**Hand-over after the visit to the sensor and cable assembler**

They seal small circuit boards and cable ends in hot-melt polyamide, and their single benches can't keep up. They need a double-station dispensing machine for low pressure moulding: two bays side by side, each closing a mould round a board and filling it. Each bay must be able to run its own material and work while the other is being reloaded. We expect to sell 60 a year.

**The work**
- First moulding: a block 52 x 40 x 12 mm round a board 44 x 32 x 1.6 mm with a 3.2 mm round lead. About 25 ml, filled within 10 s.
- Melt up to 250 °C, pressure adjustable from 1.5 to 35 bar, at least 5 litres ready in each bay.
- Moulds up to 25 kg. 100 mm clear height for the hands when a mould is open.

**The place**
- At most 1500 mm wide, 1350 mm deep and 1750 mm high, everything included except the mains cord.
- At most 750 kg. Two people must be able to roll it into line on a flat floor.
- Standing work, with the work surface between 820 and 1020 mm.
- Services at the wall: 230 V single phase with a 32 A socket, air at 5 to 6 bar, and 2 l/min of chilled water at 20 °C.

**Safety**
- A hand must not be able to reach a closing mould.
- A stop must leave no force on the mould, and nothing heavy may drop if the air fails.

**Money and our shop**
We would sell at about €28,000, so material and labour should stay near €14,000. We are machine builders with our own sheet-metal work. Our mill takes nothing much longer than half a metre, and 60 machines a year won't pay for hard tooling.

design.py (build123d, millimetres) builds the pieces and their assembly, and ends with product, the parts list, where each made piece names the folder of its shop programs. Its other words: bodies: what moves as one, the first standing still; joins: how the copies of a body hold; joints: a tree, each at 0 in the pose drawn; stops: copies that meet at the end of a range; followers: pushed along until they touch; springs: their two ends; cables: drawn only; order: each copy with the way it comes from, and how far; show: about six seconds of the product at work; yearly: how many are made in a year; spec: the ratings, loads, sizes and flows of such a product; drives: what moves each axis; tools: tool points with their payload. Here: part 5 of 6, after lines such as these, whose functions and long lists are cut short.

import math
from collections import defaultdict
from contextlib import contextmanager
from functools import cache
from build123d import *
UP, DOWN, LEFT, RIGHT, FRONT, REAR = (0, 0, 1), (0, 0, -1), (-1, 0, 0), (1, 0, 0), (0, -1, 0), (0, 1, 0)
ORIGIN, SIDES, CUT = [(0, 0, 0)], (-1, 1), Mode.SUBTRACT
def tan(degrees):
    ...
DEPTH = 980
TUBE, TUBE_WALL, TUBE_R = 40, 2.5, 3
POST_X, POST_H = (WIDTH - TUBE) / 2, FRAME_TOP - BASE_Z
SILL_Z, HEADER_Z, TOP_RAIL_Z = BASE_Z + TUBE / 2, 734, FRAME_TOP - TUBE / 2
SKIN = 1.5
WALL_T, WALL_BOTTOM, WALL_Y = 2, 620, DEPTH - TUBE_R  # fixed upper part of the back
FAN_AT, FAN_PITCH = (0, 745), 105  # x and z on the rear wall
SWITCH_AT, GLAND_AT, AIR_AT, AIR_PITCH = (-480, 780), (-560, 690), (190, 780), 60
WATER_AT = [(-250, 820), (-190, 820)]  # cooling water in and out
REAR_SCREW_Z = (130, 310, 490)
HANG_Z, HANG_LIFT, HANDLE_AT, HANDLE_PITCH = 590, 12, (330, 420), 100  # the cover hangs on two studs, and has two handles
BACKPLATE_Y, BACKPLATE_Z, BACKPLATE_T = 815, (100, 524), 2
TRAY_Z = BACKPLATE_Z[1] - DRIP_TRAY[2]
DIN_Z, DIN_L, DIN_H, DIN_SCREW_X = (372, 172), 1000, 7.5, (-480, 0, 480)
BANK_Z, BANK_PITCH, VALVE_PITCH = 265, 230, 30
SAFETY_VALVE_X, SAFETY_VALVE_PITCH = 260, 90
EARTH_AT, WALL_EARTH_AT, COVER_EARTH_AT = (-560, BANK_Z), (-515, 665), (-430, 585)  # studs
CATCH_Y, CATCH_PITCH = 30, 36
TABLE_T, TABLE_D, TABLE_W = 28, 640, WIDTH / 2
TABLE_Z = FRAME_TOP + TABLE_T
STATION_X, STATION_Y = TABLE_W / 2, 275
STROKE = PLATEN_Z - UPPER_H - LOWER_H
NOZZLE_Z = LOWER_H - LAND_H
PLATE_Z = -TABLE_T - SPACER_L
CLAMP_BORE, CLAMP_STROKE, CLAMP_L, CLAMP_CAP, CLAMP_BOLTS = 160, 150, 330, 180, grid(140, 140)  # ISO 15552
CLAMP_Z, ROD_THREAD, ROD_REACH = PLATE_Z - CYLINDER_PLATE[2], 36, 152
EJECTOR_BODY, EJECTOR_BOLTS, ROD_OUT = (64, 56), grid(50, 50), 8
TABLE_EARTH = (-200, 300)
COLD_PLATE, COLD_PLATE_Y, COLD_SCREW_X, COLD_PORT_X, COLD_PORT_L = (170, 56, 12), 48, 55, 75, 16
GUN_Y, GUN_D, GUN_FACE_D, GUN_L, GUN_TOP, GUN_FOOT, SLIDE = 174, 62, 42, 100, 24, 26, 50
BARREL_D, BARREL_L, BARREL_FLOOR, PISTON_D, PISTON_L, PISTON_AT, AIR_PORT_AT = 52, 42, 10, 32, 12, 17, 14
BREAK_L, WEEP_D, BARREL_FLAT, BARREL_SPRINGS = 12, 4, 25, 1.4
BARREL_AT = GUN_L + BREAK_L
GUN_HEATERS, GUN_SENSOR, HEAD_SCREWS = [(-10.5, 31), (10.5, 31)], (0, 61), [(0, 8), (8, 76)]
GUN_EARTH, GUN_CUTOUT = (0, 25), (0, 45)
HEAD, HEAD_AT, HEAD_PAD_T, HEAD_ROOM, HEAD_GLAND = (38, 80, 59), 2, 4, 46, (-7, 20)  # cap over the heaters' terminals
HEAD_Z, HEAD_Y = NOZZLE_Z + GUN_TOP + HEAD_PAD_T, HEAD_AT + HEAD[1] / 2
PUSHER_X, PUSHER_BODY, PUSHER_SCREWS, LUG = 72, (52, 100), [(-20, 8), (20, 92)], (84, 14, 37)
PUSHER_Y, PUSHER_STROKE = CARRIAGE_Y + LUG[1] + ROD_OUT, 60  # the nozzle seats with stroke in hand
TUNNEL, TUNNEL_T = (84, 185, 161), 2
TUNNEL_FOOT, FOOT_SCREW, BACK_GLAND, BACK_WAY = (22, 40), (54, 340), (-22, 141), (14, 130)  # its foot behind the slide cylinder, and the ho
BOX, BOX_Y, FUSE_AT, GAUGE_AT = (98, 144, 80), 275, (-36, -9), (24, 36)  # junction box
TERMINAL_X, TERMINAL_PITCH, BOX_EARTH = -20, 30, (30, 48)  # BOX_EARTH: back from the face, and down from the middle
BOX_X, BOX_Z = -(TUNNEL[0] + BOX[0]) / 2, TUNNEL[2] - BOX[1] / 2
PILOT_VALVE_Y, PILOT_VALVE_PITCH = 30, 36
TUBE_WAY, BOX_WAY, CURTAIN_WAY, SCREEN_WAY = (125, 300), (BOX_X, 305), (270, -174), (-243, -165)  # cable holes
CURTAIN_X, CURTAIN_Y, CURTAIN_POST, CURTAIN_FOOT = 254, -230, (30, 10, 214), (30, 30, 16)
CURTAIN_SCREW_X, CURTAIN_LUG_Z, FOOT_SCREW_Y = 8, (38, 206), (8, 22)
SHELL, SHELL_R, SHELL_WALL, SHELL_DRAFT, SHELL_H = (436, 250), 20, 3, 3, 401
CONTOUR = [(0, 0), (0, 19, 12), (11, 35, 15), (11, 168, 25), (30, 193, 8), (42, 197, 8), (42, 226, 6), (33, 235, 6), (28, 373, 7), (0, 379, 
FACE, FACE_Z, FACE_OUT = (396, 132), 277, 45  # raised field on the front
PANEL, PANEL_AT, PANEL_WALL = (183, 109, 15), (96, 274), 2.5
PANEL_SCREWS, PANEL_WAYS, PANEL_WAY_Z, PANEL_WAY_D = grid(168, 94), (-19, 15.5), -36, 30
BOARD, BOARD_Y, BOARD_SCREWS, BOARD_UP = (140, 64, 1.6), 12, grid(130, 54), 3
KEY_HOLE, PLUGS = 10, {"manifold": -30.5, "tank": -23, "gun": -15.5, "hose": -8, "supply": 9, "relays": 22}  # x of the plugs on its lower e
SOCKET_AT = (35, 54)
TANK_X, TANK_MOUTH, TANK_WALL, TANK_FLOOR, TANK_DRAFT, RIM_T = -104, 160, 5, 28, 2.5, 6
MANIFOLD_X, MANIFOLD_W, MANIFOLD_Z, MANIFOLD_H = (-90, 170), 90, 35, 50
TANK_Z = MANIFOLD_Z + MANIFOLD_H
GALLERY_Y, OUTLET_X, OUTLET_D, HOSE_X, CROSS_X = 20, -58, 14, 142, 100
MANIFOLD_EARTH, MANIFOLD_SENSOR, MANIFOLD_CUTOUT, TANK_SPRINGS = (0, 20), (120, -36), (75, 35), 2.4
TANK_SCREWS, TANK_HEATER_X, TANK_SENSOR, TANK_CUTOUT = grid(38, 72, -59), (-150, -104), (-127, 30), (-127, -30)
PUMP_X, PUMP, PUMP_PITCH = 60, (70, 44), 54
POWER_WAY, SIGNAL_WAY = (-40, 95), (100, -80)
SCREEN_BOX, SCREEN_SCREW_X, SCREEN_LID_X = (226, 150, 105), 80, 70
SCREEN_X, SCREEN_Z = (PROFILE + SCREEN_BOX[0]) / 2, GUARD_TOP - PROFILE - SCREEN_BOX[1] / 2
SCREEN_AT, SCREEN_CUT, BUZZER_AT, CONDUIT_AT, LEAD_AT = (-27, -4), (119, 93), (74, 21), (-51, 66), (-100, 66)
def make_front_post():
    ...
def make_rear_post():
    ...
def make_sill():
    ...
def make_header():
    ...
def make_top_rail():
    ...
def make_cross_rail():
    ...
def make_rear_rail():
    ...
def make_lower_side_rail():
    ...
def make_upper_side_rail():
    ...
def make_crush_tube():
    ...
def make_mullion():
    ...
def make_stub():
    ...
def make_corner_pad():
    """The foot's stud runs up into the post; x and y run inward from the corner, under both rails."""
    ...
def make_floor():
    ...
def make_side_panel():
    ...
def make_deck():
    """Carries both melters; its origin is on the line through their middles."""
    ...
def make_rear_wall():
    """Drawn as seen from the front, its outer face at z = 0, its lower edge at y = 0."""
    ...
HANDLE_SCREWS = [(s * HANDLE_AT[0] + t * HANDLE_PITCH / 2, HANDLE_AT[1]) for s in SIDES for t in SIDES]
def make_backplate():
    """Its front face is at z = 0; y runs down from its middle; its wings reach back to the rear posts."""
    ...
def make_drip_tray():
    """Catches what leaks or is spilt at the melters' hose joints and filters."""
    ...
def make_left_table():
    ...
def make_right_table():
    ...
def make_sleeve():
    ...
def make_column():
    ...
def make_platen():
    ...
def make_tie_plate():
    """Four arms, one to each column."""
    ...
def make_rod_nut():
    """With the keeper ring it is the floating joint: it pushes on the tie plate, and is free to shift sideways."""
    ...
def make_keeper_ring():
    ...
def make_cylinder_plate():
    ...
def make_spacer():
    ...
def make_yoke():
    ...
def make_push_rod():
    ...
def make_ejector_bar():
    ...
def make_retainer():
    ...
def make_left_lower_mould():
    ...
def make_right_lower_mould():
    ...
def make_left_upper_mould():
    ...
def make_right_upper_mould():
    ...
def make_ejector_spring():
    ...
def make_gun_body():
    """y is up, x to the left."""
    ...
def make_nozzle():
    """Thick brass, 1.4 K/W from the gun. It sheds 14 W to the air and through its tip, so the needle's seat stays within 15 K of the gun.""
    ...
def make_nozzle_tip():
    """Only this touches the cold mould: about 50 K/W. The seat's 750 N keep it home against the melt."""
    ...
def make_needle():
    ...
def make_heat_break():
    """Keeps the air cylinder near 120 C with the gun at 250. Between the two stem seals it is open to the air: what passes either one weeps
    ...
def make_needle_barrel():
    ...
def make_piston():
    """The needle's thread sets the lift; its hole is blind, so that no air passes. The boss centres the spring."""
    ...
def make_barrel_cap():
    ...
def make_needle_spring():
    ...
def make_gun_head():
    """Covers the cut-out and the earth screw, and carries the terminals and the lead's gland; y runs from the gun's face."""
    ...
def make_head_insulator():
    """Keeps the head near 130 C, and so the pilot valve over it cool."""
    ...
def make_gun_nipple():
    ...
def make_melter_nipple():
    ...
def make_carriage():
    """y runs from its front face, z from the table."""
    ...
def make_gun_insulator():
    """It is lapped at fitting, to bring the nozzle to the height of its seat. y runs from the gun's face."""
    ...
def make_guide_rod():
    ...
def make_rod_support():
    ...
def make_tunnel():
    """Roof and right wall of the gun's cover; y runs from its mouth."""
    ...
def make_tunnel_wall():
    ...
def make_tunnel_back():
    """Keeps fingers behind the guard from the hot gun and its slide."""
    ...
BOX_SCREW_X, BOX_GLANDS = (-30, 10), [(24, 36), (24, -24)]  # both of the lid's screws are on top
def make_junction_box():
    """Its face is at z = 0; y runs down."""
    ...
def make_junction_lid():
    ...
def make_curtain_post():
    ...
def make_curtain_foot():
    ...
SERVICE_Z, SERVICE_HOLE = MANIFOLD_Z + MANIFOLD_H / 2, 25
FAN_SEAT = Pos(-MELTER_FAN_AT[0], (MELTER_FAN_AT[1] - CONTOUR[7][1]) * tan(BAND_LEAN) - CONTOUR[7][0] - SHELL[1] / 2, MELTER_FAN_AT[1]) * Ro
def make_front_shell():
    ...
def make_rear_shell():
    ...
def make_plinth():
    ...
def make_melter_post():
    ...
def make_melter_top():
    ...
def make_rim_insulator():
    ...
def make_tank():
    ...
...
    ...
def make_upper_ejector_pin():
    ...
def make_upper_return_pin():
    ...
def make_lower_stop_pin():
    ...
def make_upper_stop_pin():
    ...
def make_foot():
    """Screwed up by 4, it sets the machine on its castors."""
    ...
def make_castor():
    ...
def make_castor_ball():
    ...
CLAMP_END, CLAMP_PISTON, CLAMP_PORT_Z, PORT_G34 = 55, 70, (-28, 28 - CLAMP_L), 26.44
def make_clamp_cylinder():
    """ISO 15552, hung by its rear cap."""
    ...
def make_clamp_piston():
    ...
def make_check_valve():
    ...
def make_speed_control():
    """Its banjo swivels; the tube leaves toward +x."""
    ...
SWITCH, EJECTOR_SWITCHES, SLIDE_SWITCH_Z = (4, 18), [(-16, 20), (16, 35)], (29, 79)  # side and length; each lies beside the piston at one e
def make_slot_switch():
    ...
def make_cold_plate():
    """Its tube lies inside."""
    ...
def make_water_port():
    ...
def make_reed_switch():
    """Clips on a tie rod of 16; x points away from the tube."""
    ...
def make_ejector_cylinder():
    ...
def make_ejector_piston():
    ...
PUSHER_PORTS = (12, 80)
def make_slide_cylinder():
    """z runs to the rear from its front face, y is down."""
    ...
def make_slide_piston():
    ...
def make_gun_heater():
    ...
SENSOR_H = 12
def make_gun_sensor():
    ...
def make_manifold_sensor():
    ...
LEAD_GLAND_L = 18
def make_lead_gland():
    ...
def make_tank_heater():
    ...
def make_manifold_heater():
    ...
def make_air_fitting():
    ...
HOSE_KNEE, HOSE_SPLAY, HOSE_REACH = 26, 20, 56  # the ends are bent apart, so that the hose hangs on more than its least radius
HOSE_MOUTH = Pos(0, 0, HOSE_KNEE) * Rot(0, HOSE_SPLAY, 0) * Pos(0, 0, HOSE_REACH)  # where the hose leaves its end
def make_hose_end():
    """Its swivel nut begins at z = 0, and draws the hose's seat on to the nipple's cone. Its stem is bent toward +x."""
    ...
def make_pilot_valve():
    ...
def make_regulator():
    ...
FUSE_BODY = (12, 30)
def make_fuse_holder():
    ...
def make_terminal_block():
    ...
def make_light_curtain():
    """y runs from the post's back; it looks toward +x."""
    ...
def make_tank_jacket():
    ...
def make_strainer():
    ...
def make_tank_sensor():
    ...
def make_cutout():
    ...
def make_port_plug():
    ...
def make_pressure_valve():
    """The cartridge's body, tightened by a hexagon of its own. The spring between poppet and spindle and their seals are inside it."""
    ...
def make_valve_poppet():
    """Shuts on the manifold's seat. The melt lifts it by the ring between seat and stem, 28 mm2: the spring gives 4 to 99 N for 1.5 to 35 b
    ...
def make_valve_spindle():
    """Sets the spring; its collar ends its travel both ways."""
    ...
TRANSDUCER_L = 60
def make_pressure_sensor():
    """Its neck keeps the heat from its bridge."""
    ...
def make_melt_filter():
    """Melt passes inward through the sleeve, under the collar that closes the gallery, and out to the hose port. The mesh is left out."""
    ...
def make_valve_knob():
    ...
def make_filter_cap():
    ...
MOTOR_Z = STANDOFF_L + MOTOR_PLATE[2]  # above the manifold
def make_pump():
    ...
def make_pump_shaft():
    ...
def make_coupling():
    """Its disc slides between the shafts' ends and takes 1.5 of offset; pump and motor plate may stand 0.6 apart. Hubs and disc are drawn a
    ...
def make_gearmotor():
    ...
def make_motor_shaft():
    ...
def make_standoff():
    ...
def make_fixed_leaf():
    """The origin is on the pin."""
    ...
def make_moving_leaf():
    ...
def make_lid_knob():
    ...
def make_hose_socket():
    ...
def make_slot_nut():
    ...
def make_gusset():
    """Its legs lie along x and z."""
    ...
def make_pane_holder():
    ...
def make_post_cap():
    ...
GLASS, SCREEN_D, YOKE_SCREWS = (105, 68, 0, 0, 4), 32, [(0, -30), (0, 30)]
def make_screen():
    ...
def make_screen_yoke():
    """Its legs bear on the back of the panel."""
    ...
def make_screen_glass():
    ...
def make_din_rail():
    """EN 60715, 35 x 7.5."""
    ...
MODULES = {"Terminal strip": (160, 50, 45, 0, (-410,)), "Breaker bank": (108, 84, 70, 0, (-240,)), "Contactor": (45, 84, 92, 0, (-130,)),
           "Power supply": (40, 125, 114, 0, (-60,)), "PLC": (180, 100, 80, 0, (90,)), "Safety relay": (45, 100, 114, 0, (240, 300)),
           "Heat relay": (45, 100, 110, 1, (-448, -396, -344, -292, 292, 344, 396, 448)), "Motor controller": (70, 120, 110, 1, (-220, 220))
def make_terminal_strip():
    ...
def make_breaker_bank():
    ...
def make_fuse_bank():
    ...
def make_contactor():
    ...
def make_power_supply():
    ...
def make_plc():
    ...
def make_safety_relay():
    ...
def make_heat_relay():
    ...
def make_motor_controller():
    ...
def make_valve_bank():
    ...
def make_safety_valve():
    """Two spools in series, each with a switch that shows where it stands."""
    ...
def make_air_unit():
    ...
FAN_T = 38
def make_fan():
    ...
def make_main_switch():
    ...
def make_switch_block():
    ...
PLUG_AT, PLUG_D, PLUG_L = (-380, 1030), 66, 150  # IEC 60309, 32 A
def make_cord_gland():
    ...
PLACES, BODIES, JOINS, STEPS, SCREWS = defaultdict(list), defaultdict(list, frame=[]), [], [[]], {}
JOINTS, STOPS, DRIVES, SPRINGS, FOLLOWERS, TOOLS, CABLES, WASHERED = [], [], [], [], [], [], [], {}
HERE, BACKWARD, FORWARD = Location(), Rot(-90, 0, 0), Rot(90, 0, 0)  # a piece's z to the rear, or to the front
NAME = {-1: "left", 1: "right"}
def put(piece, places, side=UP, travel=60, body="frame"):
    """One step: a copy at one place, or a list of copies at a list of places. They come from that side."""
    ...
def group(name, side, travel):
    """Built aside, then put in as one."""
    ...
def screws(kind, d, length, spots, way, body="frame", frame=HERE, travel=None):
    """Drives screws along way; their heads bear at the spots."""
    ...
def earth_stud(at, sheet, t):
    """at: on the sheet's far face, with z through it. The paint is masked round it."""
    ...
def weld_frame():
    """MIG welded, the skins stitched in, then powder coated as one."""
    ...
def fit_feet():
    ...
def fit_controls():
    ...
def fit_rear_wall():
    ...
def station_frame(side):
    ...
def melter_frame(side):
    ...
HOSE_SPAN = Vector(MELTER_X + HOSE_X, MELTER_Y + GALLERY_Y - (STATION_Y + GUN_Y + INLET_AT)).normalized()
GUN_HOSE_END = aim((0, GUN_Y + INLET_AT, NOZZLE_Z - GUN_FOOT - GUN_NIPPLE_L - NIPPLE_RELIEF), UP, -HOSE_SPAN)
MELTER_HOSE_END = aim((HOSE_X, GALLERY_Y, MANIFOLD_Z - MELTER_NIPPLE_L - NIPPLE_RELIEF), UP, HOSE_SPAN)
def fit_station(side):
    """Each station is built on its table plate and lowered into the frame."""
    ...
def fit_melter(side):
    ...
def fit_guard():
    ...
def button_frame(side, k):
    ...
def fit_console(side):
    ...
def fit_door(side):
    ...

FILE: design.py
def plan():
    weld_frame()
    fit_feet()
    fit_rear_wall()
    for fit in (fit_station, fit_melter):
        for side in SIDES:
            fit(side)
    fit_controls()
    fit_guard()
    for side in SIDES:
        fit_console(side)
        fit_door(side)
    put("Hanging stud", [Pos(s * POST_X, DEPTH, HANG_Z) * BACKWARD for s in SIDES], REAR, 15)
    with group("rear cover", REAR, [(0, 0, HANG_LIFT), (0, 30, 0)]):
        cover = put("Rear cover", Pos(0, DEPTH + SKIN, SILL_Z) * FORWARD)
        put("Cover handle", [Pos(s * HANDLE_AT[0], DEPTH + SKIN, HANDLE_AT[1]) * BACKWARD for s in SIDES], REAR, 10)
        screws("Button", 5, 10, [(x, DEPTH, z) for x, z in HANDLE_SCREWS], REAR)
        earth_stud(Pos(COVER_EARTH_AT[0], DEPTH + SKIN, COVER_EARTH_AT[1]) * FORWARD, cover, SKIN)
    screws("Button", 5, 16, [(s * POST_X, DEPTH + SKIN, z) for s in SIDES for z in REAR_SCREW_Z], FRONT)
    put("Mains plug", Pos(*PLUG_AT, PLUG_D / 2) * Rot(0, 90, 0), REAR)


plan()


# ---- Cables, tubes and hoses
POWER, HOT, SIGNAL, AIR, EARTH = "black rubber", "#d8d0c0 silicone", "#80848a plastic", "#3c8cc8 plastic", "#9cc030 plastic"
HOT_AIR, WATER = "#e8e8e4 plastic", "#2a8a6a plastic"  # PTFE tube; water hose
HOT_EARTH = "#b8c860 silicone"
OVER_Z, BEHIND_Y, TERMINAL_Y = TRAY_Z - 26, DEPTH - 31, BACKPLATE_Y + 24  # lanes over and behind the modules
VALVE_Y, BANK_Y = BACKPLATE_Y - 62, BACKPLATE_Y - 13
HOSE_D, HOSE_BEND = 38, 222
# In the tunnel the gun's lead makes one wide slack turn behind the air fitting, and the air tube arches through its eye: their corners, from the lead's gland and from the fitting
LEAD_TURN = [(0, 26, 0), (18, 60, -3), (45, 64, 26), (41, 35, 44), (7, 13, 44)]
TUBE_TURN = [(0, 0, 8), (10, -24, 49), (30, 16, 45)]


def on(frame, *points):
    return [(frame * Pos(*point)).position for point in points]


def cable(d, finish, *corners, body="frame", carried=0, bend=3.4):
    """Runs through the corners, rounded to a radius of bend x d. The first few of them are carried by the body."""
    corners, through = [Vector(c) for c in corners], []
    legs = [(b - a).normalized() for a, b in zip(corners, corners[1:])]
    for k, corner in enumerate(corners):
        before, after = legs[max(k - 1, 0)], legs[min(k, len(legs) - 1)]
        reach = max(bend * d * tan(before.get_angle(after) / 2), 4) * (0 < k < len(legs))
        for point, way in ((corner - before * reach, before), (corner + after * reach, after)):
            if not through or (point - Vector(through[-1][1])).dot(way) > 1:
                through.append([body if k < carried else "frame", [round(v, 1) for v in point], [round(v, 3) for v in way]])
    CABLES.append({"d": d, "finish": finish, "through": through})


def terminal(name, k=0, dx=0, dy=0, end=1):
    """A terminal on top of a module, or below it."""
    w, h, deep, rail, xs = MODULES[name]
    return Vector(xs[k] + dx, TERMINAL_Y + dy, DIN_Z[rail] + end * h / 2)


def over(to, z=OVER_Z):
    """The last corners of a lead that comes from the front, through the backplate's gap."""
    return [(to.X, BACKPLATE_Y - 90, z), (to.X, to.Y, z), to]


def behind(to):
    """The last corners of a lead that comes down behind the upper rail to the lower one."""
    return [(to.X, BEHIND_Y, WALL_BOTTOM - 30), (to.X, BEHIND_Y, to.Z + 45), to + (0, 0, 45), to]


def under_tray(to, z=OVER_Z):
    """The last corners of a lead that comes down behind the drip tray to the upper rail."""
    return [(to.X, BEHIND_Y, WALL_BOTTOM - 30), (to.X, BEHIND_Y, z), (to.X, to.Y, z), to]


def link(d, finish, a, b, z):
    """From terminal to terminal, by a lane at that height."""
    cable(d, finish, a, (a.X, a.Y, z), (b.X, b.Y, z), b)


def wire_supply():
    (gland_x, gland_z), (switch_x, switch_z), switch_y = GLAND_AT, SWITCH_AT, WALL_Y - 45
    cable(12, POWER, (*PLUG_AT, PLUG_D / 2), (gland_x, PLUG_AT[1], PLUG_D / 2), (gland_x, PLUG_AT[1] + 20, gland_z), (gland_x, switch_y - 10, gland_z),
          (gland_x, switch_y - 10, switch_z + 25), (switch_x - 28, switch_y - 10, switch_z + 25))
    breakers = terminal("Breaker bank", dx=-40)
    cable(10, POWER, (switch_x, switch_y, switch_z - 38), (switch_x, switch_y, WALL_BOTTOM + 20), *under_tray(breakers))
    stud = Vector(EARTH_AT[0], BACKPLATE_Y + 12, EARTH_AT[1] + 3)
    main = Vector(WALL_EARTH_AT[0], WALL_Y - 13, WALL_EARTH_AT[1])
    cable(5, EARTH, (gland_x + 6, WALL_Y - 20, gland_z), (main.X, main.Y - 4, gland_z), main + (0, 0, 3))
    cable(5, EARTH, main - (3, 0, 0), (stud.X, BEHIND_Y, main.Z - 12), (stud.X, BEHIND_Y, OVER_Z), (stud.X, stud.Y, OVER_Z - 100), stud)
    lug, earth = Vector(COVER_EARTH_AT[0], DEPTH - 11, COVER_EARTH_AT[1] - 3), terminal("Terminal strip", dx=-20, dy=8)
    cable(4, EARTH, lug, (lug.X, lug.Y, DIN_Z[0] - 40), (lug.X, lug.Y - 50, DIN_Z[0] - 40), (lug.X, lug.Y - 50, OVER_Z - 30), (earth.X, earth.Y, OVER_Z - 30), earth)
    link(5, EARTH, stud - (0, 0, 6), terminal("Terminal strip", dx=-70, end=-1), BANK_Z - 30)
    link(8, POWER, terminal("Breaker bank", dx=5, end=-1), terminal("Contactor", end=-1), BANK_Z + 36)
    link(4, POWER, terminal("Breaker bank", dx=40, dy=14, end=-1), terminal("Power supply", dx=-10, dy=14, end=-1), BANK_Z + 28)
    link(4, SIGNAL, terminal("Power supply", dx=10, dy=30), terminal("PLC", dx=-80, dy=30), OVER_Z - 32)
    link(4, SIGNAL, terminal("Power supply", dx=-10, dy=30), terminal("Terminal strip", dx=70, dy=8), OVER_Z - 30)
    link(5, SIGNAL, terminal("Safety relay", 0, -14, 50), terminal("Contactor", dy=45), OVER_Z - 25)
    link(4, SIGNAL, terminal("Safety relay", 0, 14, 70), terminal("Safety relay", 1, -14, 70), OVER_Z - 40)
    link(8, POWER, terminal("Contactor", dy=40, end=-1), terminal("Fuse bank", dx=-50, dy=24), BANK_Z - 10)
    for k, s in enumerate(SIDES):
        for n, (name, at) in enumerate((("Motor controller", k), *[("Heat relay", 4 + m if k else 3 - m) for m in range(4)])):
            link(4, POWER, terminal("Fuse bank", dx=s * 17.5 * (4.5 - n), dy=20, end=-1), terminal(name, at, dy=20, end=-1), DIN_Z[1] - 75 - 4.5 * n)
        link(6, SIGNAL, terminal("PLC", dx=80 - 12 * k, dy=30, end=-1), terminal("Safety relay", k, dy=30, end=-1), BANK_Z + 36 - 8 * k)
        link(4, SIGNAL, terminal("PLC", dx=40 * k - 60, dy=42, end=-1), terminal("Motor controller", k, 20, 42), BANK_Z - 22)
    fan = terminal("Terminal strip", dx=55, dy=8)
    cable(4, SIGNAL, (FAN_AT[0] - 40, WALL_Y - 30, FAN_AT[1] - 60), (FAN_AT[0] - 40, WALL_Y - 30, WALL_BOTTOM), *under_tray(fan, OVER_Z - 10))
    link(8, SIGNAL, terminal("PLC", dx=-70), Vector(20, BANK_Y - 25, BANK_Z + 40), OVER_Z + 10)
    (air_x, air_z), switch = AIR_AT, terminal("PLC", dx=80, dy=30)
    # air reaches each half of the valve bank through that station's safety valve
    inlet_y, inlet_z = BACKPLATE_Y - 50, BANK_Z + 80
    cable(12, AIR, (air_x, WALL_Y - 16, air_z), (air_x, inlet_y, air_z), (SAFETY_VALVE_X + 17, inlet_y, OVER_Z + 80), (SAFETY_VALVE_X + 17, inlet_y, inlet_z))
    link(12, AIR, *[Vector(s * (SAFETY_VALVE_X - 17), inlet_y, inlet_z) for s in SIDES], inlet_z + 50)
    for k, s in enumerate(SIDES):
        cable(12, AIR, (s * (SAFETY_VALVE_X - SAFETY_VALVE_PITCH / 2 - 10), BANK_Y, BANK_Z - 18), (s * (BANK_PITCH / 2 + 10), BANK_Y, BANK_Z - 18))
        x, relay = s * SAFETY_VALVE_X + 17, terminal("Safety relay", k, -4, 60)
        cable(6, SIGNAL, (x, BACKPLATE_Y - 25, inlet_z), (x, BACKPLATE_Y - 25, OVER_Z - 55), (relay.X, BACKPLATE_Y - 25, OVER_Z - 20), (relay.X, relay.Y, OVER_Z - 20), relay)
    cable(4, SIGNAL, (air_x, WALL_Y - 16, air_z - 7.5), (air_x, BEHIND_Y - 8, air_z - 12), *under_tray(switch))
    # the screen's conduit and its data lead, which follows the centre post
    B, S = Pos(SCREEN_X, 0, SCREEN_Z - SCREEN_BOX[1] / 2), station_frame(1)
    cable(16, POWER, *on(B, (*CONDUIT_AT, 10), (*CONDUIT_AT, -60)), *on(S, (*SCREEN_WAY, 260), (*SCREEN_WAY, -200)), *over(terminal("PLC", dx=-8), OVER_Z + 14))
    x, y, buzzer_z = *CONDUIT_AT, SCREEN_BOX[1] / 2 + BUZZER_AT[1]
    cable(3, SIGNAL, *on(B, (x + 3, y, 10), (x + 3, y, buzzer_z), (BUZZER_AT[0], y, buzzer_z), (BUZZER_AT[0], 36, buzzer_z)))
    cable(3, SIGNAL, *on(B, (x - 3, y, 10), (x - 3, y, 36), (x - 3, SCREEN_D, 36)))
    cable(6, POWER, *on(B, (SCREEN_AT[0] - 20, 32, 50), (SCREEN_AT[0] - 20, LEAD_AT[1], 50), (*LEAD_AT, 40), (*LEAD_AT, -330)),
          *on(S, (-CURTAIN_WAY[0] - 3, CURTAIN_WAY[1] + 1, 30), (-CURTAIN_WAY[0] - 3, CURTAIN_WAY[1] + 1, -230)), *over(terminal("PLC", dx=-50), OVER_Z + 16))

def pipe_water():
    """In at the rear wall, through the four cold plates in turn, and out again."""
    mouth = TABLE_Z - TABLE_T - COLD_PLATE[2] - COLD_PORT_L
    port = lambda side, inner, rear, z=mouth: (side * (STATION_X - inner * COLD_PORT_X), STATION_Y + rear * COLD_PLATE_Y, z)
    (in_x, low), (out_x, _), high, across = *WATER_AT, mouth - 28, STATION_Y + 200
    cable(8, WATER, (in_x, WALL_Y - 16, low), port(-1, 1, -1, low), port(-1, 1, -1))
    for side in SIDES:
        cable(8, WATER, port(side, -1, -1), port(side, -1, -1, high - 6), port(side, -1, 1, high - 6), port(side, -1, 1))
    (left, y, _), (right, *_) = port(-1, 1, 1), port(1, 1, 1)
    cable(8, WATER, (left, y, mouth), (left, y, high), (left, across, high), (right, across, high), (right, y, high), (right, y, mouth))
    cable(8, WATER, port(1, 1, -1), port(1, 1, -1, low), (right, across + 120, low), (out_x, across + 120, low), (out_x, WALL_Y - 16, low))


def wire_station(side):
    S, M, k, gun = station_frame(side), melter_frame(side), side > 0, f"{NAME[side]} gun"
    inward = lambda x: -side * x

    def valve(n, port):
        """The last corners of a tube: n counts the valves from the middle outward."""
        at = Vector(side * (n + 0.5) * VALVE_PITCH, VALVE_Y, BANK_Z + 15 - 35 * port)
        return [at + (0, -90 + 15 * n - 30 * port, 0), at]

    # The heated hose hangs in one loop from the gun to the manifold: straight out of each end, and on one radius between them
    a, b = Axis(S * GUN_HOSE_END * HOSE_MOUTH), Axis(M * MELTER_HOSE_END * HOSE_MOUTH)
    apex, straight = a.intersect(b), HOSE_BEND / tan(HOSE_SPLAY)
    middle, out = apex - (0, 0, math.hypot(straight, HOSE_BEND)), HOSE_SPAN * HOSE_BEND
    loop = ((gun, a.position, a.direction), (gun, apex + a.direction * straight, a.direction), (gun, middle - out, DOWN), ("frame", middle - (0, 0, HOSE_BEND), HOSE_SPAN),
            ("frame", middle + out, UP), ("frame", apex + b.direction * straight, -b.direction), ("frame", b.position, -b.direction))
    CABLES.append({"d": HOSE_D, "finish": POWER, "through": [[body, [round(v, 1) for v in at], [round(v, 3) for v in way]] for body, at, way in loop]})
    # the upper tube leaves sideways, clear of the hose's travel; it also opens the check valve
    (upper, lower), y = [CLAMP_Z + z for z in CLAMP_PORT_Z], CLAMP_CAP / 2 + 20
    cable(12, AIR, *on(S, (inward(44), y, upper), (inward(140), y, upper), (inward(165), y + 120, upper - 60)), *valve(2, 0))
    cable(12, AIR, *on(S, (0, y + 36, lower), (0, y + 78, lower), (inward(150), y + 116, lower - 20)), *valve(2, 1))
    cable(4, AIR, *on(S, (inward(36), y, upper - 10), (inward(36), y, lower), (inward(18), y, lower)))
    for port, z in enumerate((PLATE_Z + 44, PLATE_Z + 12)):
        cable(6, AIR, *on(S, (0, 48, z), (0, 102, z), (inward(60), 112, PLATE_Z + 14 - 12 * port), (inward(130), 150 + 12 * port, PLATE_Z + 10 - 12 * port), (inward(190), 230 + 12 * port, -200)), *valve(1, port))
    # the switches of ejector and gun slide
    for n, (x, z) in enumerate(EJECTOR_SWITCHES):
        y, z = EJECTOR_BODY[0] / 2, PLATE_Z + z - 4
        cable(3, SIGNAL, *on(S, (x, y, z), (x, 110, z), (inward(30 + 6 * n), 128, PLATE_Z - 6), (inward(120), 150, -230 - 8 * n)), *over(terminal("PLC", dx=60 + 10 * k + 4 * n, dy=14), OVER_Z - 16))
    for n, y in enumerate(SLIDE_SWITCH_Z):
        x, y, z = PUSHER_X + PUSHER_BODY[0] / 2, PUSHER_Y + y + 6, PUSHER_BODY[0] / 2
        way_x, way_y = TUBE_WAY[0] - 3, TUBE_WAY[1] - 5.5 + 11 * n
        cable(3, SIGNAL, *on(S, (x, y, z), (x + 14, y, z), (way_x, way_y, z), (way_x, way_y, -150), (way_x, way_y + 70, -330 - 8 * n)),
              *over(terminal("PLC", dx=60 + 10 * k + 4 * n, dy=26), OVER_Z - 20))
    for port, y in enumerate(PUSHER_PORTS):
        x, way_y, top = TUBE_WAY[0] + 3, TUBE_WAY[1] - 4 + 8 * port, PUSHER_BODY[0] + 18
        # the front fitting is an elbow, whose tube passes under the rear pane
        start = [(PUSHER_X, PUSHER_Y + y, top), (PUSHER_X, PUSHER_Y + y, top + 22)] if port else [(PUSHER_X, PUSHER_Y + y + dy, top - 6) for dy in (5.5, 32)]
        cable(6, AIR, *on(S, *start, (x, way_y, start[-1][2]), (x, way_y, -130), (inward(200), 330 + 10 * port, -420)), *valve(0, port))
    for n, z in enumerate((CLAMP_Z - 90, CLAMP_Z - 90 - STROKE)):
        before_hose = [(98, 135, z), (-90, 135, z)] if side > 0 else [(98, 200, z)]
        cable(4, SIGNAL, *on(S, (81, 81, z), (98, 98, z), *before_hose), *over(terminal("PLC", dx=10 + 30 * k + 6 * n), OVER_Z - 10))
    # Gun: heaters and sensor to the junction box, and from there to the melter's socket; air by regulator and pilot valve
    lid, roof, back = BOX_Y + BOX[2], TUNNEL[2], GUN_Y + TUNNEL[1]
    (gland_x, upper_z), (_, lower_z) = [(BOX_X + x, BOX_Z + z) for x, z in BOX_GLANDS]
    strip, ways, top = Vector(BOX_X + TERMINAL_X, lid - 14, BOX_Z), Vector(0, GUN_Y + HEAD_Y, HEAD_Z + HEAD_ROOM - 20), NOZZLE_Z + GUN_TOP
    # heaters, sensor and cut-out each have two cores in one sleeve; the head's terminals put the cut-out in the live core of both heaters
    for (x, y), d, finish, start, (dx, dy) in (*[(at, 4, HOT, 0, (at[0] * 0.9, -6)) for at in GUN_HEATERS], (GUN_SENSOR, 3, HOT, SENSOR_H, (3, 8)),
                                               (GUN_EARTH, 3, HOT_EARTH, 4, (0, -9)), (GUN_CUTOUT, 4, HOT, 18, (0, 2))):
        cable(d, finish, *on(S, (x, GUN_Y + y, top + start), ways + (dx, dy, 0)), body=gun, carried=2)
    # the live core goes from the terminal block to the fuse's end tag, and from its side tag back; both leads have slack for taking the lid off
    end_tag = Vector(BOX_X + FUSE_AT[0], BOX_Y + FUSE_BODY[1], BOX_Z + FUSE_AT[1])
    side_tag, live, fused = end_tag + (0, -6, FUSE_BODY[0] / 2), strip + (-8, -4, 10), strip + (-8, 1, 10)
    cable(2.5, POWER, *on(S, live, live + (0, 0, 28), (end_tag.X, end_tag.Y + 12, live.Z + 28), end_tag + (0, 12, 0), end_tag))
    cable(2.5, POWER, *on(S, side_tag, (side_tag.X, side_tag.Y, fused.Z + 40), fused + (0, 0, 40), fused))
    lug = Vector(BOX_X - BOX[0] / 2 + 12, BOX_Y + BOX_EARTH[0] + 3, BOX_Z - BOX_EARTH[1])
    cable(3, EARTH, *on(S, lug, (lug.X, strip.Y, lug.Z), (lug.X, strip.Y, BOX_Z - 26), strip + (-8, 0, -10)))
    cable(4, EARTH, *on(S, (*TABLE_EARTH, -TABLE_T - 4), (*TABLE_EARTH, -200)), *over(terminal("Terminal strip", dx=10 * k - 70), OVER_Z - 20))
    # the gun's lead is clamped in a gland at each end of one slack turn, which pays out the slide's travel
    out, held = Vector(HEAD_GLAND[0], GUN_Y + HEAD_AT + HEAD[1] + LEAD_GLAND_L, HEAD_Z + HEAD_GLAND[1]), Vector(BACK_GLAND[0], back - TUNNEL_T - LEAD_GLAND_L, BACK_GLAND[1])
    cable(6, HOT, *on(S, ways + (out.X, 8, 0), (out.X, ways.Y + 16, out.Z), *[out + corner for corner in LEAD_TURN], held - (0, 14, 0), (held.X, back + 26, held.Z),
                      (gland_x, back + 26, upper_z), (gland_x, lid - 45, upper_z), (strip.X, lid - 45, BOX_Z + 10), strip + (0, -7.5, 5)), body=gun, carried=3, bend=4)
    socket = (M * Pos(SOCKET_AT[0], -SHELL[1] / 2 - CONTOUR[2][0] - 26, SOCKET_AT[1])).position - S.position
    cable(6, POWER, *on(S, strip - (0, 0, 10), strip - (0, 0, 30), (BOX_X - 4, BOX_WAY[1] + 2, 36), (BOX_X - 4, BOX_WAY[1] + 2, -80), (TUBE_WAY[0] - 5, TUBE_WAY[1], -80),
                        (TUBE_WAY[0] - 5, TUBE_WAY[1], socket.Z - 20), socket - (0, 40, 0), socket))
    gauge = Vector(BOX_X + GAUGE_AT[0], BOX_Y + GAUGE_AT[1], roof)
    tap = Vector(side * 104, BANK_Y, BANK_Z - 40)
    cable(6, AIR, *on(S, gauge - (0, 0, 12), gauge - (0, 0, 26), (BOX_X + 3, BOX_WAY[1] - 3, 50), (BOX_X + 3, BOX_WAY[1] - 3, -200)), tap + (side * 30, -130, -70), tap - (0, 0, 70), tap)
    pilot = Vector(0, GUN_Y + PILOT_VALVE_Y + 9, roof + 5)
    cable(4, AIR, *on(S, gauge + (21, 0, 8), (-26, gauge.Y, roof + 8), pilot + (-26, 0, 0)))
    fitting, way = Vector(0, GUN_Y + BARREL_AT + AIR_PORT_AT, NOZZLE_Z + BARREL_FLAT + 14), Vector(BACK_WAY[0], back - 15, BACK_WAY[1])
    cable(4, HOT_AIR, *on(S, fitting, *[fitting + corner for corner in TUBE_TURN], way, (way.X, back + 26, way.Z), (way.X, back + 26, pilot.Z), pilot + (way.X, 0, 0)),
          body=gun, carried=2, bend=4.5)
    cable(4, SIGNAL, *on(S, pilot - (9, 0, 0), (-9, lid + 20, pilot.Z), (gland_x + 14, lid + 20, pilot.Z), (gland_x + 14, lid + 20, lower_z + 40), (gland_x, lid + 20, lower_z), (gland_x, BOX_WAY[1] + 5, lower_z),
                         (BOX_X + 3, BOX_WAY[1] + 5, 32), (BOX_X + 3, BOX_WAY[1] + 5, -160)), *over(terminal("PLC", dx=22 + 30 * k), OVER_Z - 10))
    # Light curtains and buttons go to the station's safety relay; the door contact goes to both, since the cabinet is one room
    x, z = side * (TUBE / 2 + 14), (SILL_Z + HEADER_Z) / 2
    for relay, dz in enumerate((-3, 3)):
        cable(4, SIGNAL, (x + dz, CATCH_Y + 8, z), (x + dz, CATCH_Y + 30, z), (x + dz, CATCH_Y + 30, OVER_Z + 30), (x + dz, 560, OVER_Z + 30), *over(terminal("Safety relay", relay, -12, 32 + 6 * k), OVER_Z + 16))
    for s in SIDES:
        bar, way = (s * (CURTAIN_X + 2), CURTAIN_Y + 26), (s * CURTAIN_WAY[0] + 3 * (s < 0), CURTAIN_WAY[1] - 1)
        lane = way[0] - 40 * side * (s == side)
        cable(5, POWER, *on(S, (*bar, CURTAIN_LUG_Z[0] + 8), (*bar, CURTAIN_LUG_Z[0] - 2), (*way, 16), (*way, -90), (lane, way[1] + 10, -280), (lane, 260, -340)),
              *over(terminal("Safety relay", k, 8 * s + 4, 16), OVER_Z + 8))
    for n in (-1, 0, 1):
        lane = side * 60 + 7 * n
        start, bend = on(button_frame(side, n), (0, 0, -SKIN - 36), (0, 0, -SKIN - 52))
        cable(5, SIGNAL, start, bend, (start.X, TUBE + 25 + 7 * n, bend.Z + 12), (lane, TUBE + 25 + 7 * n, OVER_Z + 90), (lane, 560, OVER_Z + 20), *over(terminal("Safety relay", k, 12 * n), OVER_Z - 2))


def wire_melter(side):
    """All that lies inside the shell is in glass braid."""
    M, k = melter_frame(side), side > 0
    tank, hose, gun, manifold = (terminal("Heat relay", 4 * k + n, -8) for n in range(4))
    power = lambda dx, dy, z=18: [(POWER_WAY[0] + dx, POWER_WAY[1] + dy, h) for h in (z, -110)]
    cutout, heater_z, socket_y = Vector(*TANK_CUTOUT, TANK_Z - 18), TANK_Z + TANK_FLOOR / 2, 14 - SHELL[1] / 2 - CONTOUR[2][0]
    # The tank's heaters and the manifold's each hang behind a cut-out of their own
    cable(6, HOT, *on(M, cutout, cutout - (0, 0, 50), *power(-9, -4, 17)), *behind(tank))
    for n, x in enumerate(TANK_HEATER_X):
        cable(4, HOT, *on(M, (x, TANK_MOUTH / 2 + TANK_WALL - 13, heater_z), (x, 105, heater_z), (x - 10, 105, 40 - 8 * n), cutout + (10 * n - 5, 0, -27 - 8 * n), cutout + (10 * n - 5, 0, 0)))
    end, z, cutout = MANIFOLD_X[1], MANIFOLD_Z + MANIFOLD_HEATER_Z, Vector(*MANIFOLD_CUTOUT, MANIFOLD_Z - 14)
    cable(4, HOT, *on(M, (end, 0, z), (end + 22, 0, z), (end + 22, 0, 14), (end, 50, 14), cutout + (30, 8, 0), cutout + (8, 0, 0)))
    cable(4, HOT, *on(M, cutout - (8, 0, 0), cutout - (30, 0, 0), *power(7, -8, cutout.Z)), *behind(manifold))
    cable(7, HOT, *on(M, (PUMP_X + 56, 28, TANK_Z + MOTOR_Z + 118), (PUMP_X + 56, POWER_WAY[1], TANK_Z + MOTOR_Z + 118), (PUMP_X + 56, POWER_WAY[1], 30), *power(9, 0, 30)),
          *behind(terminal("Motor controller", k, -20)))
    cable(4, HOT, *on(M, (SOCKET_AT[0] - 4, socket_y, SOCKET_AT[1]), (SOCKET_AT[0] - 4, socket_y + 40, SOCKET_AT[1]), (SOCKET_AT[0] - 4, socket_y + 40, 14), *power(0, -10, 14)), *behind(gun))
    cuff = (MELTER_HOSE_END * HOSE_MOUTH * Pos(0, 0, -20)).position
    cable(5, POWER, *on(M, cuff + (0, 23, 0), cuff + (0, 60, 0), cuff + (0, 75, -80)), *behind(hose))
    screw, earth, fan = Vector(*MANIFOLD_EARTH, MANIFOLD_Z - 2.2), terminal("Terminal strip", dx=10 * k - 45, dy=8), terminal("Terminal strip", dx=10 * k + 25, dy=8)
    cable(4, HOT_EARTH, *on(M, screw + (0, 5, 0), screw + (-6, 24, -10), *power(1, 9, screw.Z - 10)), *under_tray(earth, OVER_Z + 6))
    lead = Rot(0, 0, 180) * FAN_SEAT * Pos(40, -60, -SHELL_WALL - FAN_T + 8)
    x, y, z = lead.position
    cable(4, HOT, *on(M, (x, y, z), (x, y, z - 25), (x, 112, 150), (x, 112, 24), *power(-7, 7, 24)), *under_tray(fan, OVER_Z + 6))
    # The board's leads leave its lower edge and pass through the shell
    face, way_z = -SHELL[1] / 2 - FACE_OUT, PANEL_AT[1] + PANEL_WAY_Z
    board = lambda plug: [(PANEL_AT[0] + PLUGS[plug], y, z) for y, z in ((face - 8, PANEL_AT[1] + BOARD_Y - BOARD[1] / 2), (face - 8, way_z), (SIGNAL_WAY[1], way_z))]
    signal = lambda dx, z: (SIGNAL_WAY[0] + dx, SIGNAL_WAY[1], z)
    sensor = Vector(*TANK_SENSOR, TANK_Z - 24)
    cable(4, HOT, *on(M, *board("tank"), signal(-27, 8), (sensor.X, sensor.Y, 8), sensor))
    sensor = Vector(*MANIFOLD_SENSOR, MANIFOLD_Z - SENSOR_H)
    cable(3, HOT, *on(M, *board("manifold"), signal(-34, 12), (sensor.X, sensor.Y, 12), sensor))
    cable(4, HOT, *on(M, *board("gun"), signal(-19, SOCKET_AT[1]), (SOCKET_AT[0] + 4, SIGNAL_WAY[1], SOCKET_AT[1]), (SOCKET_AT[0] + 4, socket_y, SOCKET_AT[1])))
    cable(4, HOT, *on(M, *board("hose"), signal(-8, cuff.Z), cuff - (0, 55, 0), cuff - (0, 23, 0)))
    cable(5, HOT, *on(M, *board("supply"), signal(0, -130), (20, -110, -200)), *over(terminal("PLC", dx=-36 + 8 * k), OVER_Z + 2))
    cable(4, HOT, *on(M, *board("relays"), signal(6, -150), (70, 40, -190)), *behind(tank + (16, 12, 0)))
    y = MANIFOLD_W / 2 + TRANSDUCER_L
    cable(4, HOT, *on(M, (HOSE_X, y, SERVICE_Z), (HOSE_X, y + 14, SERVICE_Z), (HOSE_X, y + 8, 8), *power(-1, 0, 8)), *under_tray(terminal("PLC", dx=-20 + 8 * k, dy=44), OVER_Z - 6))
    for n in range(3):
        link(4, SIGNAL, terminal("Heat relay", 4 * k + n, 10, 70), terminal("Heat relay", 4 * k + n + 1, -10, 70), DIN_Z[1] + 66)


wire_supply()
pipe_water()
for station in SIDES:
    wire_station(station)
    wire_melter(station)

def copies(piece, name):
    return [place * piece for place in PLACES[name]]


if __name__ == "__main__":
    assembly = Compound(children=[
        *copies(make_front_post(), "Front post"),  # Front post
        *copies(make_sill(), "Sill"),  # Sill
        *copies(make_mullion(), "Mullion"),  # Mullion
        *copies(make_header(), "Header"),  # Header
        *copies(make_stub(), "Stub"),  # Stub
        *copies(make_top_rail(), "Top rail"),  # Top rail
        *copies(make_lower_side_rail(), "Lower side rail"),  # Lower side rail
        *copies(make_upper_side_rail(), "Upper side rail"),  # Upper side rail
        *copies(make_rear_post(), "Rear post"),  # Rear post
        *copies(make_rear_rail(), "Rear rail"),  # Rear rail
        *copies(make_cross_rail(), "Cross rail"),  # Cross rail
        *copies(make_crush_tube(), "Crush tube"),  # Crush tube
        *copies(make_corner_pad(), "Corner pad"),  # Corner pad
        *copies(make_floor(), "Floor"),  # Floor
        *copies(make_side_panel(), "Side panel"),  # Side panel
        *copies(make_rear_wall(), "Rear wall"),  # Rear wall
        *copies(make_deck(), "Deck"),  # Deck
        *copies(make_rivet_nut(), "Rivet nut"),  # Rivet nut
        *copies(make_deck_grommet(), "Deck grommet"),  # Deck grommet
        *copies(make_foot(), "Foot"),  # Foot
        *copies(make_foot_nut(), "Foot nut"),  # Foot nut
        *copies(make_castor(), "Castor"),  # Castor
        *copies(make_castor_ball(), "Castor ball"),  # Castor ball
        *copies(make_fan(), "Fan"),  # Fan
        *copies(make_button_screw(4, 45), "Button screw M4x45"),  # Button screw M4x45
        *copies(make_nut_m4(), "Nut M4"),  # Nut M4
        *copies(make_earth_stud(), "Earth stud"),  # Earth stud
        *copies(make_toothed_washer(), "Toothed washer"),  # Toothed washer
        *copies(make_nut_m6(), "Nut M6"),  # Nut M6
        *copies(make_main_switch(), "Main switch"),  # Main switch
        *copies(make_switch_block(), "Switch block"),  # Switch block
        *copies(make_cord_gland(), "Cord gland"),  # Cord gland
        *copies(make_panel_nut(), "Panel nut"),  # Panel nut
        *copies(make_water_port(), "Water port"),  # Water port
        *copies(make_air_unit(), "Air unit"),  # Air unit
        *copies(make_button_screw(5, 12), "Button screw M5x12"),  # Button screw M5x12
        *copies(make_nut_m5(), "Nut M5"),  # Nut M5
        *copies(make_left_table(), "Left table"),  # Left table
        *copies(make_sleeve(), "Sleeve"),  # Sleeve
        *copies(make_column_bush(), "Column bush"),  # Column bush
        *copies(make_wiper(), "Wiper"),  # Wiper
        *copies(make_guide_bush(), "Guide bush"),  # Guide bush
        *copies(make_table_grommet(), "Table grommet"),  # Table grommet
        *copies(make_button_screw(6, 8), "Button screw M6x8"),  # Button screw M6x8
        *copies(make_cold_plate(), "Cold plate"),  # Cold plate
        *copies(make_cap_screw(5, 20), "Cap screw M5x20"),  # Cap screw M5x20
        *copies(make_cylinder_plate(), "Cylinder plate"),  # Cylinder plate
        *copies(make_clamp_cylinder(), "Clamp cylinder"),  # Clamp cylinder
        *copies(make_clamp_piston(), "Clamp piston"),  # Clamp piston
        *copies(make_cap_screw(16, 45), "Cap screw M16x45"),  # Cap screw M16x45
        *copies(make_speed_control(), "Speed control"),  # Speed control
        *copies(make_check_valve(), "Check valve"),  # Check valve
        *copies(make_reed_switch(), "Reed switch"),  # Reed switch
        *copies(make_ejector_cylinder(), "Ejector cylinder"),  # Ejector cylinder
        *copies(make_ejector_piston(), "Ejector piston"),  # Ejector piston
        *copies(make_slot_switch(), "Slot switch"),  # Slot switch
        *copies(make_cap_screw(6, 70), "Cap screw M6x70"),  # Cap screw M6x70
        *copies(make_yoke(), "Yoke"),  # Yoke
        *copies(make_push_rod(), "Push rod"),  # Push rod
        *copies(make_cap_screw(6, 25), "Cap screw M6x25"),  # Cap screw M6x25
        *copies(make_button_screw(10, 30), "Button screw M10x30"),  # Button screw M10x30
        *copies(make_spacer(), "Spacer"),  # Spacer
        *copies(make_cap_screw(10, 140), "Cap screw M10x140"),  # Cap screw M10x140
        *copies(make_jam_nut(), "Jam nut"),  # Jam nut
        *copies(make_rod_nut(), "Rod nut"),  # Rod nut
        *copies(make_keeper_ring(), "Keeper ring"),  # Keeper ring
        *copies(make_gun_body(), "Gun body"),  # Gun body
        *copies(make_port_washer(), "Port washer"),  # Port washer
        *copies(make_nozzle(), "Nozzle"),  # Nozzle
        *copies(make_nozzle_tip(), "Nozzle tip"),  # Nozzle tip
        *copies(make_stem_seal(), "Stem seal"),  # Stem seal
        *copies(make_heat_break(), "Heat break"),  # Heat break
        *copies(make_needle_barrel(), "Needle barrel"),  # Needle barrel
        *copies(make_needle(), "Needle"),  # Needle
        *copies(make_piston(), "Piston"),  # Piston
        *copies(make_piston_ring(), "Piston ring"),  # Piston ring
        *copies(make_needle_spring(), "Needle spring"),  # Needle spring
        *copies(make_barrel_cap(), "Barrel cap"),  # Barrel cap
        *copies(make_barrel_springs(), "Barrel springs"),  # Barrel springs
        *copies(make_cap_screw(4, 80), "Cap screw M4x80"),  # Cap screw M4x80
        *copies(make_air_fitting(), "Air fitting"),  # Air fitting
        *copies(make_gun_heater(), "Gun heater"),  # Gun heater
        *copies(make_set_screw(5, 16), "Set screw M5x16"),  # Set screw M5x16
        *copies(make_gun_sensor(), "Gun sensor"),  # Gun sensor
        *copies(make_cutout(), "Cutout"),  # Cutout
        *copies(make_head_insulator(), "Head insulator"),  # Head insulator
        *copies(make_gun_head(), "Gun head"),  # Gun head
        *copies(make_terminal_block(), "Terminal block"),  # Terminal block
        *copies(make_button_screw(3, 25), "Button screw M3x25"),  # Button screw M3x25
        *copies(make_nut_m3(), "Nut M3"),  # Nut M3
        *copies(make_lead_gland(), "Lead gland"),  # Lead gland
        *copies(make_cap_screw(5, 60), "Cap screw M5x60"),  # Cap screw M5x60
        *copies(make_gun_insulator(), "Gun insulator"),  # Gun insulator
        *copies(make_carriage(), "Carriage"),  # Carriage
        *copies(make_cap_screw(5, 40), "Cap screw M5x40"),  # Cap screw M5x40
        *copies(make_guide_rod(), "Guide rod"),  # Guide rod
        *copies(make_rod_support(), "Rod support"),  # Rod support
        *copies(make_set_screw(5, 6), "Set screw M5x6"),  # Set screw M5x6
        *copies(make_cap_screw(6, 40), "Cap screw M6x40"),  # Cap screw M6x40
        *copies(make_hose_washer(), "Hose washer"),  # Hose washer
        *copies(make_gun_nipple(), "Gun nipple"),  # Gun nipple
        *copies(make_hose_end(), "Hose end"),  # Hose end
        *copies(make_tunnel(), "Tunnel"),  # Tunnel
        *copies(make_tunnel_wall(), "Tunnel wall"),  # Tunnel wall
        *copies(make_junction_box(), "Junction box"),  # Junction box
        *copies(make_tunnel_back(), "Tunnel back"),  # Tunnel back
        *copies(make_tunnel_grommet(), "Tunnel grommet"),  # Tunnel grommet
        *copies(make_gland_nut(), "Gland nut"),  # Gland nut
        *copies(make_large_grommet(), "Large grommet"),  # Large grommet
        *copies(make_pilot_valve(), "Pilot valve"),  # Pilot valve
        *copies(make_button_screw(3, 16), "Button screw M3x16"),  # Button screw M3x16
        *copies(make_regulator(), "Regulator"),  # Regulator
        *copies(make_fuse_holder(), "Fuse holder"),  # Fuse holder
        *copies(make_fuse_nut(), "Fuse nut"),  # Fuse nut
        *copies(make_junction_lid(), "Junction lid"),  # Junction lid
        *copies(make_clinch_nut(), "Clinch nut"),  # Clinch nut
        *copies(make_small_grommet(), "Small grommet"),  # Small grommet
        *copies(make_button_screw(3, 10), "Button screw M3x10"),  # Button screw M3x10
        *copies(make_washered_screw(3, 6), "Button screw M3x6 with lock washer"),  # Button screw M3x6 with lock washer
        *copies(make_washered_screw(4, 10), "Button screw M4x10 with lock washer"),  # Button screw M4x10 with lock washer
        *copies(make_button_screw(4, 8), "Button screw M4x8"),  # Button screw M4x8
        *copies(make_slide_cylinder(), "Slide cylinder"),  # Slide cylinder
        *copies(make_slide_piston(), "Slide piston"),  # Slide piston
        *copies(make_cap_screw(8, 25), "Cap screw M8x25"),  # Cap screw M8x25
        *copies(make_mould_dowel(), "Mould dowel"),  # Mould dowel
        *copies(make_left_lower_mould(), "Left lower mould"),  # Left lower mould
        *copies(make_leader_bush(), "Leader bush"),  # Leader bush
        *copies(make_nest_pin(), "Nest pin"),  # Nest pin
        *copies(make_retainer(), "Retainer"),  # Retainer
        *copies(make_lower_ejector_pin(), "Lower ejector pin"),  # Lower ejector pin
        *copies(make_lower_return_pin(), "Lower return pin"),  # Lower return pin
        *copies(make_ejector_bar(), "Ejector bar"),  # Ejector bar
        *copies(make_cap_screw(4, 18), "Cap screw M4x18"),  # Cap screw M4x18
        *copies(make_lower_stop_pin(), "Lower stop pin"),  # Lower stop pin
        *copies(make_cap_screw(8, 70), "Cap screw M8x70"),  # Cap screw M8x70
        *copies(make_washer(), "Washer"),  # Washer
        *copies(make_button_screw(6, 25), "Button screw M6x25"),  # Button screw M6x25
        *copies(make_column(), "Column"),  # Column
        *copies(make_tie_plate(), "Tie plate"),  # Tie plate
        *copies(make_cap_screw(12, 45), "Cap screw M12x45"),  # Cap screw M12x45
        *copies(make_cap_screw(8, 45), "Cap screw M8x45"),  # Cap screw M8x45
        *copies(make_left_upper_mould(), "Left upper mould"),  # Left upper mould
        *copies(make_hold_pin(), "Hold pin"),  # Hold pin
        *copies(make_leader_pin(), "Leader pin"),  # Leader pin
        *copies(make_upper_ejector_pin(), "Upper ejector pin"),  # Upper ejector pin
        *copies(make_upper_return_pin(), "Upper return pin"),  # Upper return pin
        *copies(make_upper_stop_pin(), "Upper stop pin"),  # Upper stop pin
        *copies(make_ejector_spring(), "Ejector spring"),  # Ejector spring
        *copies(make_platen(), "Platen"),  # Platen
        *copies(make_button_screw(8, 45), "Button screw M8x45"),  # Button screw M8x45
        *copies(make_shoulder_screw(), "Shoulder screw"),  # Shoulder screw
        *copies(make_curtain_foot(), "Curtain foot"),  # Curtain foot
        *copies(make_cap_screw(5, 25), "Cap screw M5x25"),  # Cap screw M5x25
        *copies(make_curtain_post(), "Curtain post"),  # Curtain post
        *copies(make_light_curtain(), "Light curtain"),  # Light curtain
        *copies(make_button_screw(3, 8), "Button screw M3x8"),  # Button screw M3x8
        *copies(make_button_screw(4, 20), "Button screw M4x20"),  # Button screw M4x20
        *copies(make_cap_screw(8, 55), "Cap screw M8x55"),  # Cap screw M8x55
        *copies(make_right_table(), "Right table"),  # Right table
        *copies(make_right_lower_mould(), "Right lower mould"),  # Right lower mould
        *copies(make_right_upper_mould(), "Right upper mould"),  # Right upper mould
        *copies(make_tank(), "Tank"),  # Tank
        *copies(make_rim_insulator(), "Rim insulator"),  # Rim insulator
        *copies(make_melter_top(), "Melter top"),  # Melter top
        *copies(make_button_screw(6, 35), "Button screw M6x35"),  # Button screw M6x35
        *copies(make_disc_spring(), "Disc spring"),  # Disc spring
        *copies(make_tank_jacket(), "Tank jacket"),  # Tank jacket
        *copies(make_strainer(), "Strainer"),  # Strainer
        *copies(make_tank_heater(), "Tank heater"),  # Tank heater

        *copies(make_set_screw(5, 8), "Set screw M5x8"),  # Set screw M5x8
        *copies(make_tank_sensor(), "Tank sensor"),  # Tank sensor
        *copies(make_manifold(), "Manifold"),  # Manifold
        *copies(make_port_plug(), "Port plug"),  # Port plug
        *copies(make_pressure_sensor(), "Pressure sensor"),  # Pressure sensor
        *copies(make_pressure_valve(), "Pressure valve"),  # Pressure valve
        *copies(make_valve_poppet(), "Valve poppet"),  # Valve poppet
        *copies(make_valve_spindle(), "Valve spindle"),  # Valve spindle
        *copies(make_melt_filter(), "Melt filter"),  # Melt filter
        *copies(make_manifold_heater(), "Manifold heater"),  # Manifold heater
        *copies(make_manifold_sensor(), "Manifold sensor"),  # Manifold sensor
        *copies(make_port_ring(), "Port ring"),  # Port ring
        *copies(make_pump(), "Pump"),  # Pump
        *copies(make_pump_shaft(), "Pump shaft"),  # Pump shaft
        *copies(make_cap_screw(6, 55), "Cap screw M6x55"),  # Cap screw M6x55
        *copies(make_standoff(), "Standoff"),  # Standoff
        *copies(make_coupling(), "Coupling"),  # Coupling
        *copies(make_motor_plate(), "Motor plate"),  # Motor plate
        *copies(make_gearmotor(), "Gearmotor"),  # Gearmotor
        *copies(make_motor_shaft(), "Motor shaft"),  # Motor shaft
        *copies(make_cap_screw(6, 20), "Cap screw M6x20"),  # Cap screw M6x20
        *copies(make_manifold_springs(), "Manifold springs"),  # Manifold springs
        *copies(make_cap_screw(8, 65), "Cap screw M8x65"),  # Cap screw M8x65
        *copies(make_melter_post(), "Melter post"),  # Melter post
        *copies(make_button_screw(6, 16), "Button screw M6x16"),  # Button screw M6x16
        *copies(make_cover_spacer(), "Cover spacer"),  # Cover spacer
        *copies(make_motor_cover(), "Motor cover"),  # Motor cover
        *copies(make_fixed_leaf(), "Fixed leaf"),  # Fixed leaf
        *copies(make_moving_leaf(), "Moving leaf"),  # Moving leaf
        *copies(make_tank_lid(), "Tank lid"),  # Tank lid
        *copies(make_lid_knob(), "Lid knob"),  # Lid knob
        *copies(make_button_screw(6, 12), "Button screw M6x12"),  # Button screw M6x12
        *copies(make_plinth(), "Plinth"),  # Plinth
        *copies(make_washered_screw(6, 16), "Button screw M6x16 with lock washer"),  # Button screw M6x16 with lock washer
        *copies(make_cap_screw(6, 16), "Cap screw M6x16"),  # Cap screw M6x16
        *copies(make_plinth_grommet(), "Plinth grommet"),  # Plinth grommet
        *copies(make_front_shell(), "Front shell"),  # Front shell
        *copies(make_panel_case(), "Panel case"),  # Panel case
        *copies(make_melter_board(), "Melter board"),  # Melter board
        *copies(make_tapping_screw(), "Tapping screw"),  # Tapping screw
        *copies(make_panel_overlay(), "Panel overlay"),  # Panel overlay
        *copies(make_hose_socket(), "Hose socket"),  # Hose socket
        *copies(make_rear_shell(), "Rear shell"),  # Rear shell
        *copies(make_button_screw(4, 12), "Button screw M4x12"),  # Button screw M4x12
        *copies(make_valve_knob(), "Valve knob"),  # Valve knob
        *copies(make_filter_cap(), "Filter cap"),  # Filter cap
        *copies(make_button_screw(5, 16), "Button screw M5x16"),  # Button screw M5x16
        *copies(make_melter_nipple(), "Melter nipple"),  # Melter nipple
        *copies(make_backplate(), "Backplate"),  # Backplate
        *copies(make_din_rail(), "DIN rail"),  # DIN rail
        *copies(make_washered_screw(5, 10), "Button screw M5x10 with lock washer"),  # Button screw M5x10 with lock washer
        *copies(make_button_screw(5, 10), "Button screw M5x10"),  # Button screw M5x10
        *copies(make_terminal_strip(), "Terminal strip"),  # Terminal strip
        *copies(make_breaker_bank(), "Breaker bank"),  # Breaker bank
        *copies(make_contactor(), "Contactor"),  # Contactor
        *copies(make_power_supply(), "Power supply"),  # Power supply
        *copies(make_plc(), "PLC"),  # PLC
        *copies(make_safety_relay(), "Safety relay"),  # Safety relay
        *copies(make_heat_relay(), "Heat relay"),  # Heat relay
        *copies(make_motor_controller(), "Motor controller"),  # Motor controller
        *copies(make_fuse_bank(), "Fuse bank"),  # Fuse bank
        *copies(make_valve_bank(), "Valve bank"),  # Valve bank
        *copies(make_safety_valve(), "Safety valve"),  # Safety valve
        *copies(make_cap_screw(5, 35), "Cap screw M5x35"),  # Cap screw M5x35
        *copies(make_drip_tray(), "Drip tray"),  # Drip tray
        *copies(make_guard_post(), "Guard post"),  # Guard post
        *copies(make_cap_screw(8, 80), "Cap screw M8x80"),  # Cap screw M8x80
        *copies(make_slot_nut(), "Slot nut"),  # Slot nut
        *copies(make_gusset(), "Gusset"),  # Gusset
        *copies(make_guard_side_rail(), "Guard side rail"),  # Guard side rail
        *copies(make_washered_screw(8, 20), "Button screw M8x20 with lock washer"),  # Button screw M8x20 with lock washer
        *copies(make_guard_rail(), "Guard rail"),  # Guard rail
        *copies(make_pane_holder(), "Pane holder"),  # Pane holder
        *copies(make_centre_post(), "Centre post"),  # Centre post
        *copies(make_sign_hanger(), "Sign hanger"),  # Sign hanger
        *copies(make_sign(), "Sign"),  # Sign
        *copies(make_wide_washer(), "Wide washer"),  # Wide washer
        *copies(make_post_cap(), "Post cap"),  # Post cap
        *copies(make_screen_box(), "Screen box"),  # Screen box
        *copies(make_screen(), "Screen"),  # Screen
        *copies(make_screen_glass(), "Screen glass"),  # Screen glass
        *copies(make_screen_yoke(), "Screen yoke"),  # Screen yoke
